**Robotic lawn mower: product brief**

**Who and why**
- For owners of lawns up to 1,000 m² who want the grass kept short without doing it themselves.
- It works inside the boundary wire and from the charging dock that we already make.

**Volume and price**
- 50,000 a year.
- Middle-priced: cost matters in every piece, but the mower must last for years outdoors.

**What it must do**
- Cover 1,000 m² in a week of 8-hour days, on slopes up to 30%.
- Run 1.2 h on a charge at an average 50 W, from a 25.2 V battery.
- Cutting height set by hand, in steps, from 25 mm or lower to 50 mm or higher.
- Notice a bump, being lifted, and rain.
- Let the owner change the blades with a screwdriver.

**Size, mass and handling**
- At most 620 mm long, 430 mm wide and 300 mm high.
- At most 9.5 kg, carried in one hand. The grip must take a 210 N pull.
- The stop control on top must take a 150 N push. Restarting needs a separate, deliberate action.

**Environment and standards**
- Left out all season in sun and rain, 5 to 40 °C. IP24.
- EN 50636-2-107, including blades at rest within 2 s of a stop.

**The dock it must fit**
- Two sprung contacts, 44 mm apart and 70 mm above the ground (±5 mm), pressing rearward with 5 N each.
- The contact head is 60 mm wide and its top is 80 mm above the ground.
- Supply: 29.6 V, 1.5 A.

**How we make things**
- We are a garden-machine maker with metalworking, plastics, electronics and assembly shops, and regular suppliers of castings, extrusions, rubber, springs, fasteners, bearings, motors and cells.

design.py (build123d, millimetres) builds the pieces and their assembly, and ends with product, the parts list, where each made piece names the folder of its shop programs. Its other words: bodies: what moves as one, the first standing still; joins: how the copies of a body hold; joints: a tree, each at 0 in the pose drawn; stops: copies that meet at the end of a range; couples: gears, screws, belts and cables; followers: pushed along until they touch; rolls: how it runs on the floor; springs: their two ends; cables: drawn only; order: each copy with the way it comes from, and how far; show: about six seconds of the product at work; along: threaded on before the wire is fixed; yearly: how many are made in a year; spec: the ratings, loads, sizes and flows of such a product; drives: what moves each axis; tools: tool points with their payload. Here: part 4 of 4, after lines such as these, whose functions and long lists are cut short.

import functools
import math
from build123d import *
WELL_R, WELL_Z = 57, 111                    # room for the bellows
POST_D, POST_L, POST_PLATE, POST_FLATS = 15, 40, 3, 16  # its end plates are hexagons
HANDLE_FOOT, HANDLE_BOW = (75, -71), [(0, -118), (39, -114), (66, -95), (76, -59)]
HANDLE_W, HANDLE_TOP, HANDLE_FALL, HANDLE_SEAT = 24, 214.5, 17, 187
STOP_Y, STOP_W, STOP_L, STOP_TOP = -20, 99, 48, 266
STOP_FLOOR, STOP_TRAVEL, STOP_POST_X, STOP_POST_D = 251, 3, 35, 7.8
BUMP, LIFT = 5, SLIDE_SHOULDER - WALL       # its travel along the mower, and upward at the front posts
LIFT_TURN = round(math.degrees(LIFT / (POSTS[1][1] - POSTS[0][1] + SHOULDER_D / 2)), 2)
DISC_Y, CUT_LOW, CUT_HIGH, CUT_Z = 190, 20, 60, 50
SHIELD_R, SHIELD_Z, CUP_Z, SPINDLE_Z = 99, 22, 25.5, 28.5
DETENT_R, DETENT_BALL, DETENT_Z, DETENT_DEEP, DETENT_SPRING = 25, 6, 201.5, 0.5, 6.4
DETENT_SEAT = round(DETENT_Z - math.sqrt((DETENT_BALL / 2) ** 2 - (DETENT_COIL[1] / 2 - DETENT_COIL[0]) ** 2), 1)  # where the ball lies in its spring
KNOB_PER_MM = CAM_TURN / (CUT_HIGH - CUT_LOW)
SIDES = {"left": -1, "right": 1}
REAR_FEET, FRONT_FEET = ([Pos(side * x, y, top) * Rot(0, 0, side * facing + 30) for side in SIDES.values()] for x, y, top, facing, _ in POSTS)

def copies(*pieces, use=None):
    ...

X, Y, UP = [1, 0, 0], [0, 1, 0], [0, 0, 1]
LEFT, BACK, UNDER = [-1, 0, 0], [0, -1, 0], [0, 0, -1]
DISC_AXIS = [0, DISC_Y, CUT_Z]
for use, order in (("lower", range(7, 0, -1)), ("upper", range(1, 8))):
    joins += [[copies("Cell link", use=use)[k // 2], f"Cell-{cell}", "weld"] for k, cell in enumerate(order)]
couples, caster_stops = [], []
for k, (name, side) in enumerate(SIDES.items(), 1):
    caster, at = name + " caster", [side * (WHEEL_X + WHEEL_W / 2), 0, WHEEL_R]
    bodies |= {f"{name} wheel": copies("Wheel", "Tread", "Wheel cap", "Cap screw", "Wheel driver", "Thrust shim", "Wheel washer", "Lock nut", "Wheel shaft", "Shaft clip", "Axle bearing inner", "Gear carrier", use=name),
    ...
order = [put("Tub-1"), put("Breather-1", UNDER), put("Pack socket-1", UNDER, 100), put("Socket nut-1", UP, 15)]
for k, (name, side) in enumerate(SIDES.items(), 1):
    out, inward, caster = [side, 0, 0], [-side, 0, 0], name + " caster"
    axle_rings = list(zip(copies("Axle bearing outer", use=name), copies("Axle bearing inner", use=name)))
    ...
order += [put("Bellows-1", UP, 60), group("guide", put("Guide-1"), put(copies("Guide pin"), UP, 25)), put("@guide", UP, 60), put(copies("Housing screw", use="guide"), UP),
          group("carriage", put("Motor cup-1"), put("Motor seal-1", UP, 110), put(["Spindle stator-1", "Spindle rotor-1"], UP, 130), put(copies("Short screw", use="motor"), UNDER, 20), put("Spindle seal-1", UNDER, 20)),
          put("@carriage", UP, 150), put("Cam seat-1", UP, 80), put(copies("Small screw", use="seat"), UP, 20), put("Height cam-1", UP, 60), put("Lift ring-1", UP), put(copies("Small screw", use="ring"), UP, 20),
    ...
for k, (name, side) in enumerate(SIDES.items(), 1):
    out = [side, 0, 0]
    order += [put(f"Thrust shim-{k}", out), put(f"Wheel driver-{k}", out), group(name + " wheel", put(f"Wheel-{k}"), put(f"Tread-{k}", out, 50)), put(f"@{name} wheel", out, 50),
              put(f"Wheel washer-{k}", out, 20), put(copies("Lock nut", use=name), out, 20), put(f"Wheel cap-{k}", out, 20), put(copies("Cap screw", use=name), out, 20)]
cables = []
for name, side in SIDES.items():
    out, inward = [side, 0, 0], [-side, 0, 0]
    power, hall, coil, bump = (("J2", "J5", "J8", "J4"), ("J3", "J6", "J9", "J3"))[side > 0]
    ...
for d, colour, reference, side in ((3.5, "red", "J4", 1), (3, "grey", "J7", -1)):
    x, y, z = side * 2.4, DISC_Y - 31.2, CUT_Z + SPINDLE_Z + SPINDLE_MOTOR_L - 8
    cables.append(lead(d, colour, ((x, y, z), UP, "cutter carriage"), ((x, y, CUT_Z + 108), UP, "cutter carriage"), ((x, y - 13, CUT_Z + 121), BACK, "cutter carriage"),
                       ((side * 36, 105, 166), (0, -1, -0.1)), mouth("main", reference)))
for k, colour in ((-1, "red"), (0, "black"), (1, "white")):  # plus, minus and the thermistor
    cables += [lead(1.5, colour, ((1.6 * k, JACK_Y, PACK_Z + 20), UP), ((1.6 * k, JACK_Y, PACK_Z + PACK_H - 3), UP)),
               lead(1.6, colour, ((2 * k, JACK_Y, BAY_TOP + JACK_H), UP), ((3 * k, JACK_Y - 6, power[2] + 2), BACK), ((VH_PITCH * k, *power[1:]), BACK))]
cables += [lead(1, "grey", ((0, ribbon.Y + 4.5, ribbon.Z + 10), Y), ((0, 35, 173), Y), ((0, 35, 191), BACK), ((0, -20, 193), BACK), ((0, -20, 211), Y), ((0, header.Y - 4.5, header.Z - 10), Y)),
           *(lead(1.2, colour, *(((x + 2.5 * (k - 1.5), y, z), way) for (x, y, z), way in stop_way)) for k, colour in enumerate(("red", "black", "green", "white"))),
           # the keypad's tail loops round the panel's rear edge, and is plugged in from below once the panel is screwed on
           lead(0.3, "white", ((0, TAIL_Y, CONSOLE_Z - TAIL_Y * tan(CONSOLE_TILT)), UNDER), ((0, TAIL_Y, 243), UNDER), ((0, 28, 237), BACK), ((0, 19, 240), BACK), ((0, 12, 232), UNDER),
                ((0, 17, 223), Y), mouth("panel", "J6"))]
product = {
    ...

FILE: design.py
    "followers": [{"joint": "cutting height", "between": ["Lift ring-1", "Height cam-1"], "toward": -1}, *({"joint": f"detent {k}", "between": [f"Detent ball-{k}", "Knob-1"], "toward": 1} for k in (1, 2))],
    "stops": [*({"joint": "height knob", "at": (z - CUT_Z) * KNOB_PER_MM, "between": ["Lift ring-1", "Height cam-1"]} for z in (CUT_LOW, CUT_HIGH)),
              *caster_stops, {"joint": "stop", "at": 0, "between": [copies("Wide washer", use="stop")[0], "Deck-1"]}, {"joint": "stop", "at": STOP_TRAVEL, "between": ["Stop button-1", "Deck-1"]},
              *({"joint": "cover.slide", "at": end, "between": ["Slide screw-1", "Tub-1"]} for end in (-BUMP, BUMP)),
              {"joint": "cover.turn", "at": 0, "between": ["Post-3", "Tub-1"]}, {"joint": "cover.turn", "at": LIFT_TURN, "between": ["Slide screw-1", "Tub-1"]},
              {"joint": "keypad lid", "at": 0, "between": ["Keypad lid-1", "Deck-1"]}, {"joint": "height lid", "at": 0, "between": ["Height lid-1", "Deck-1"]}],
    "springs": [*({"copy": f"Stop spring-{k}", "from": ["chassis", [side * STOP_POST_X, STOP_Y, STOP_FLOOR]], "to": ["stop button", [side * STOP_POST_X, STOP_Y, STOP_TOP - 2]]} for k, side in enumerate(SIDES.values(), 1)),
                *({"copy": f"Detent spring-{k}", "from": ["chassis", [side * DETENT_R, DISC_Y, DETENT_SEAT - DETENT_SPRING]], "to": [f"detent {k}", [side * DETENT_R, DISC_Y, DETENT_SEAT]]}
                  for k, side in enumerate(SIDES.values(), 1)),
                *({"copy": post, "from": ["chassis", list(at.position)], "to": ["cover", list(at.position + (0, 0, POST_L - POST_PLATE))]} for post, at in zip(copies("Post", use="rear"), REAR_FEET)),
                {"copy": "Bellows-1", "from": ["chassis", [0, DISC_Y, WELL_Z + 1.2]], "to": ["cutter carriage", [0, DISC_Y, CUT_Z + CUP_Z - 1]]}],
    "rolls": {"along": Y, "wheels": [["left wheel", "Tread-1"], ["right wheel", "Tread-2"], ["left roller", "Roller half-1", "Roller half-2"], ["right roller", "Roller half-3", "Roller half-4"]]},
    "tools": [{"on": "Disc-1", "at": DISC_AXIS, "payload_kg": 0}],
    "cables": cables, "order": order,
    "show": [{"move": {"height lid": 90}, "seconds": 0.6}, {"move": {"height knob": -70}, "seconds": 1}, {"move": {"height lid": 0, "keypad lid": 90}, "seconds": 0.6}, {"move": {"keypad lid": 0}, "seconds": 0.4},
             {"move": {"roll": 600, "disc": -2160}, "seconds": 2, "steady": True}, {"move": {"cover.slide": BUMP}, "seconds": 0.2},
             {"move": {"cover.slide": 0, "roll": 400, "disc": -3240, "left swivel.turn": 180, "right swivel.turn": 180}, "seconds": 1.2}, {"move": {"stop": STOP_TRAVEL}, "seconds": 0.3}, {"move": {"stop": 0}, "seconds": 0.3}],
    "spec": {"size": [385, 550, 260], "grams": 8500, "volts": 25.2, "watts": 50, "ip": 24, "run_hours": 1.2,
             "loads": [{"on": "Handle-1", "newtons": 210, "way": BACK, "at": [0, HANDLE_BOW[0][1], HANDLE_TOP - 8]}, {"joint": "stop", "newtons": 150}]}}
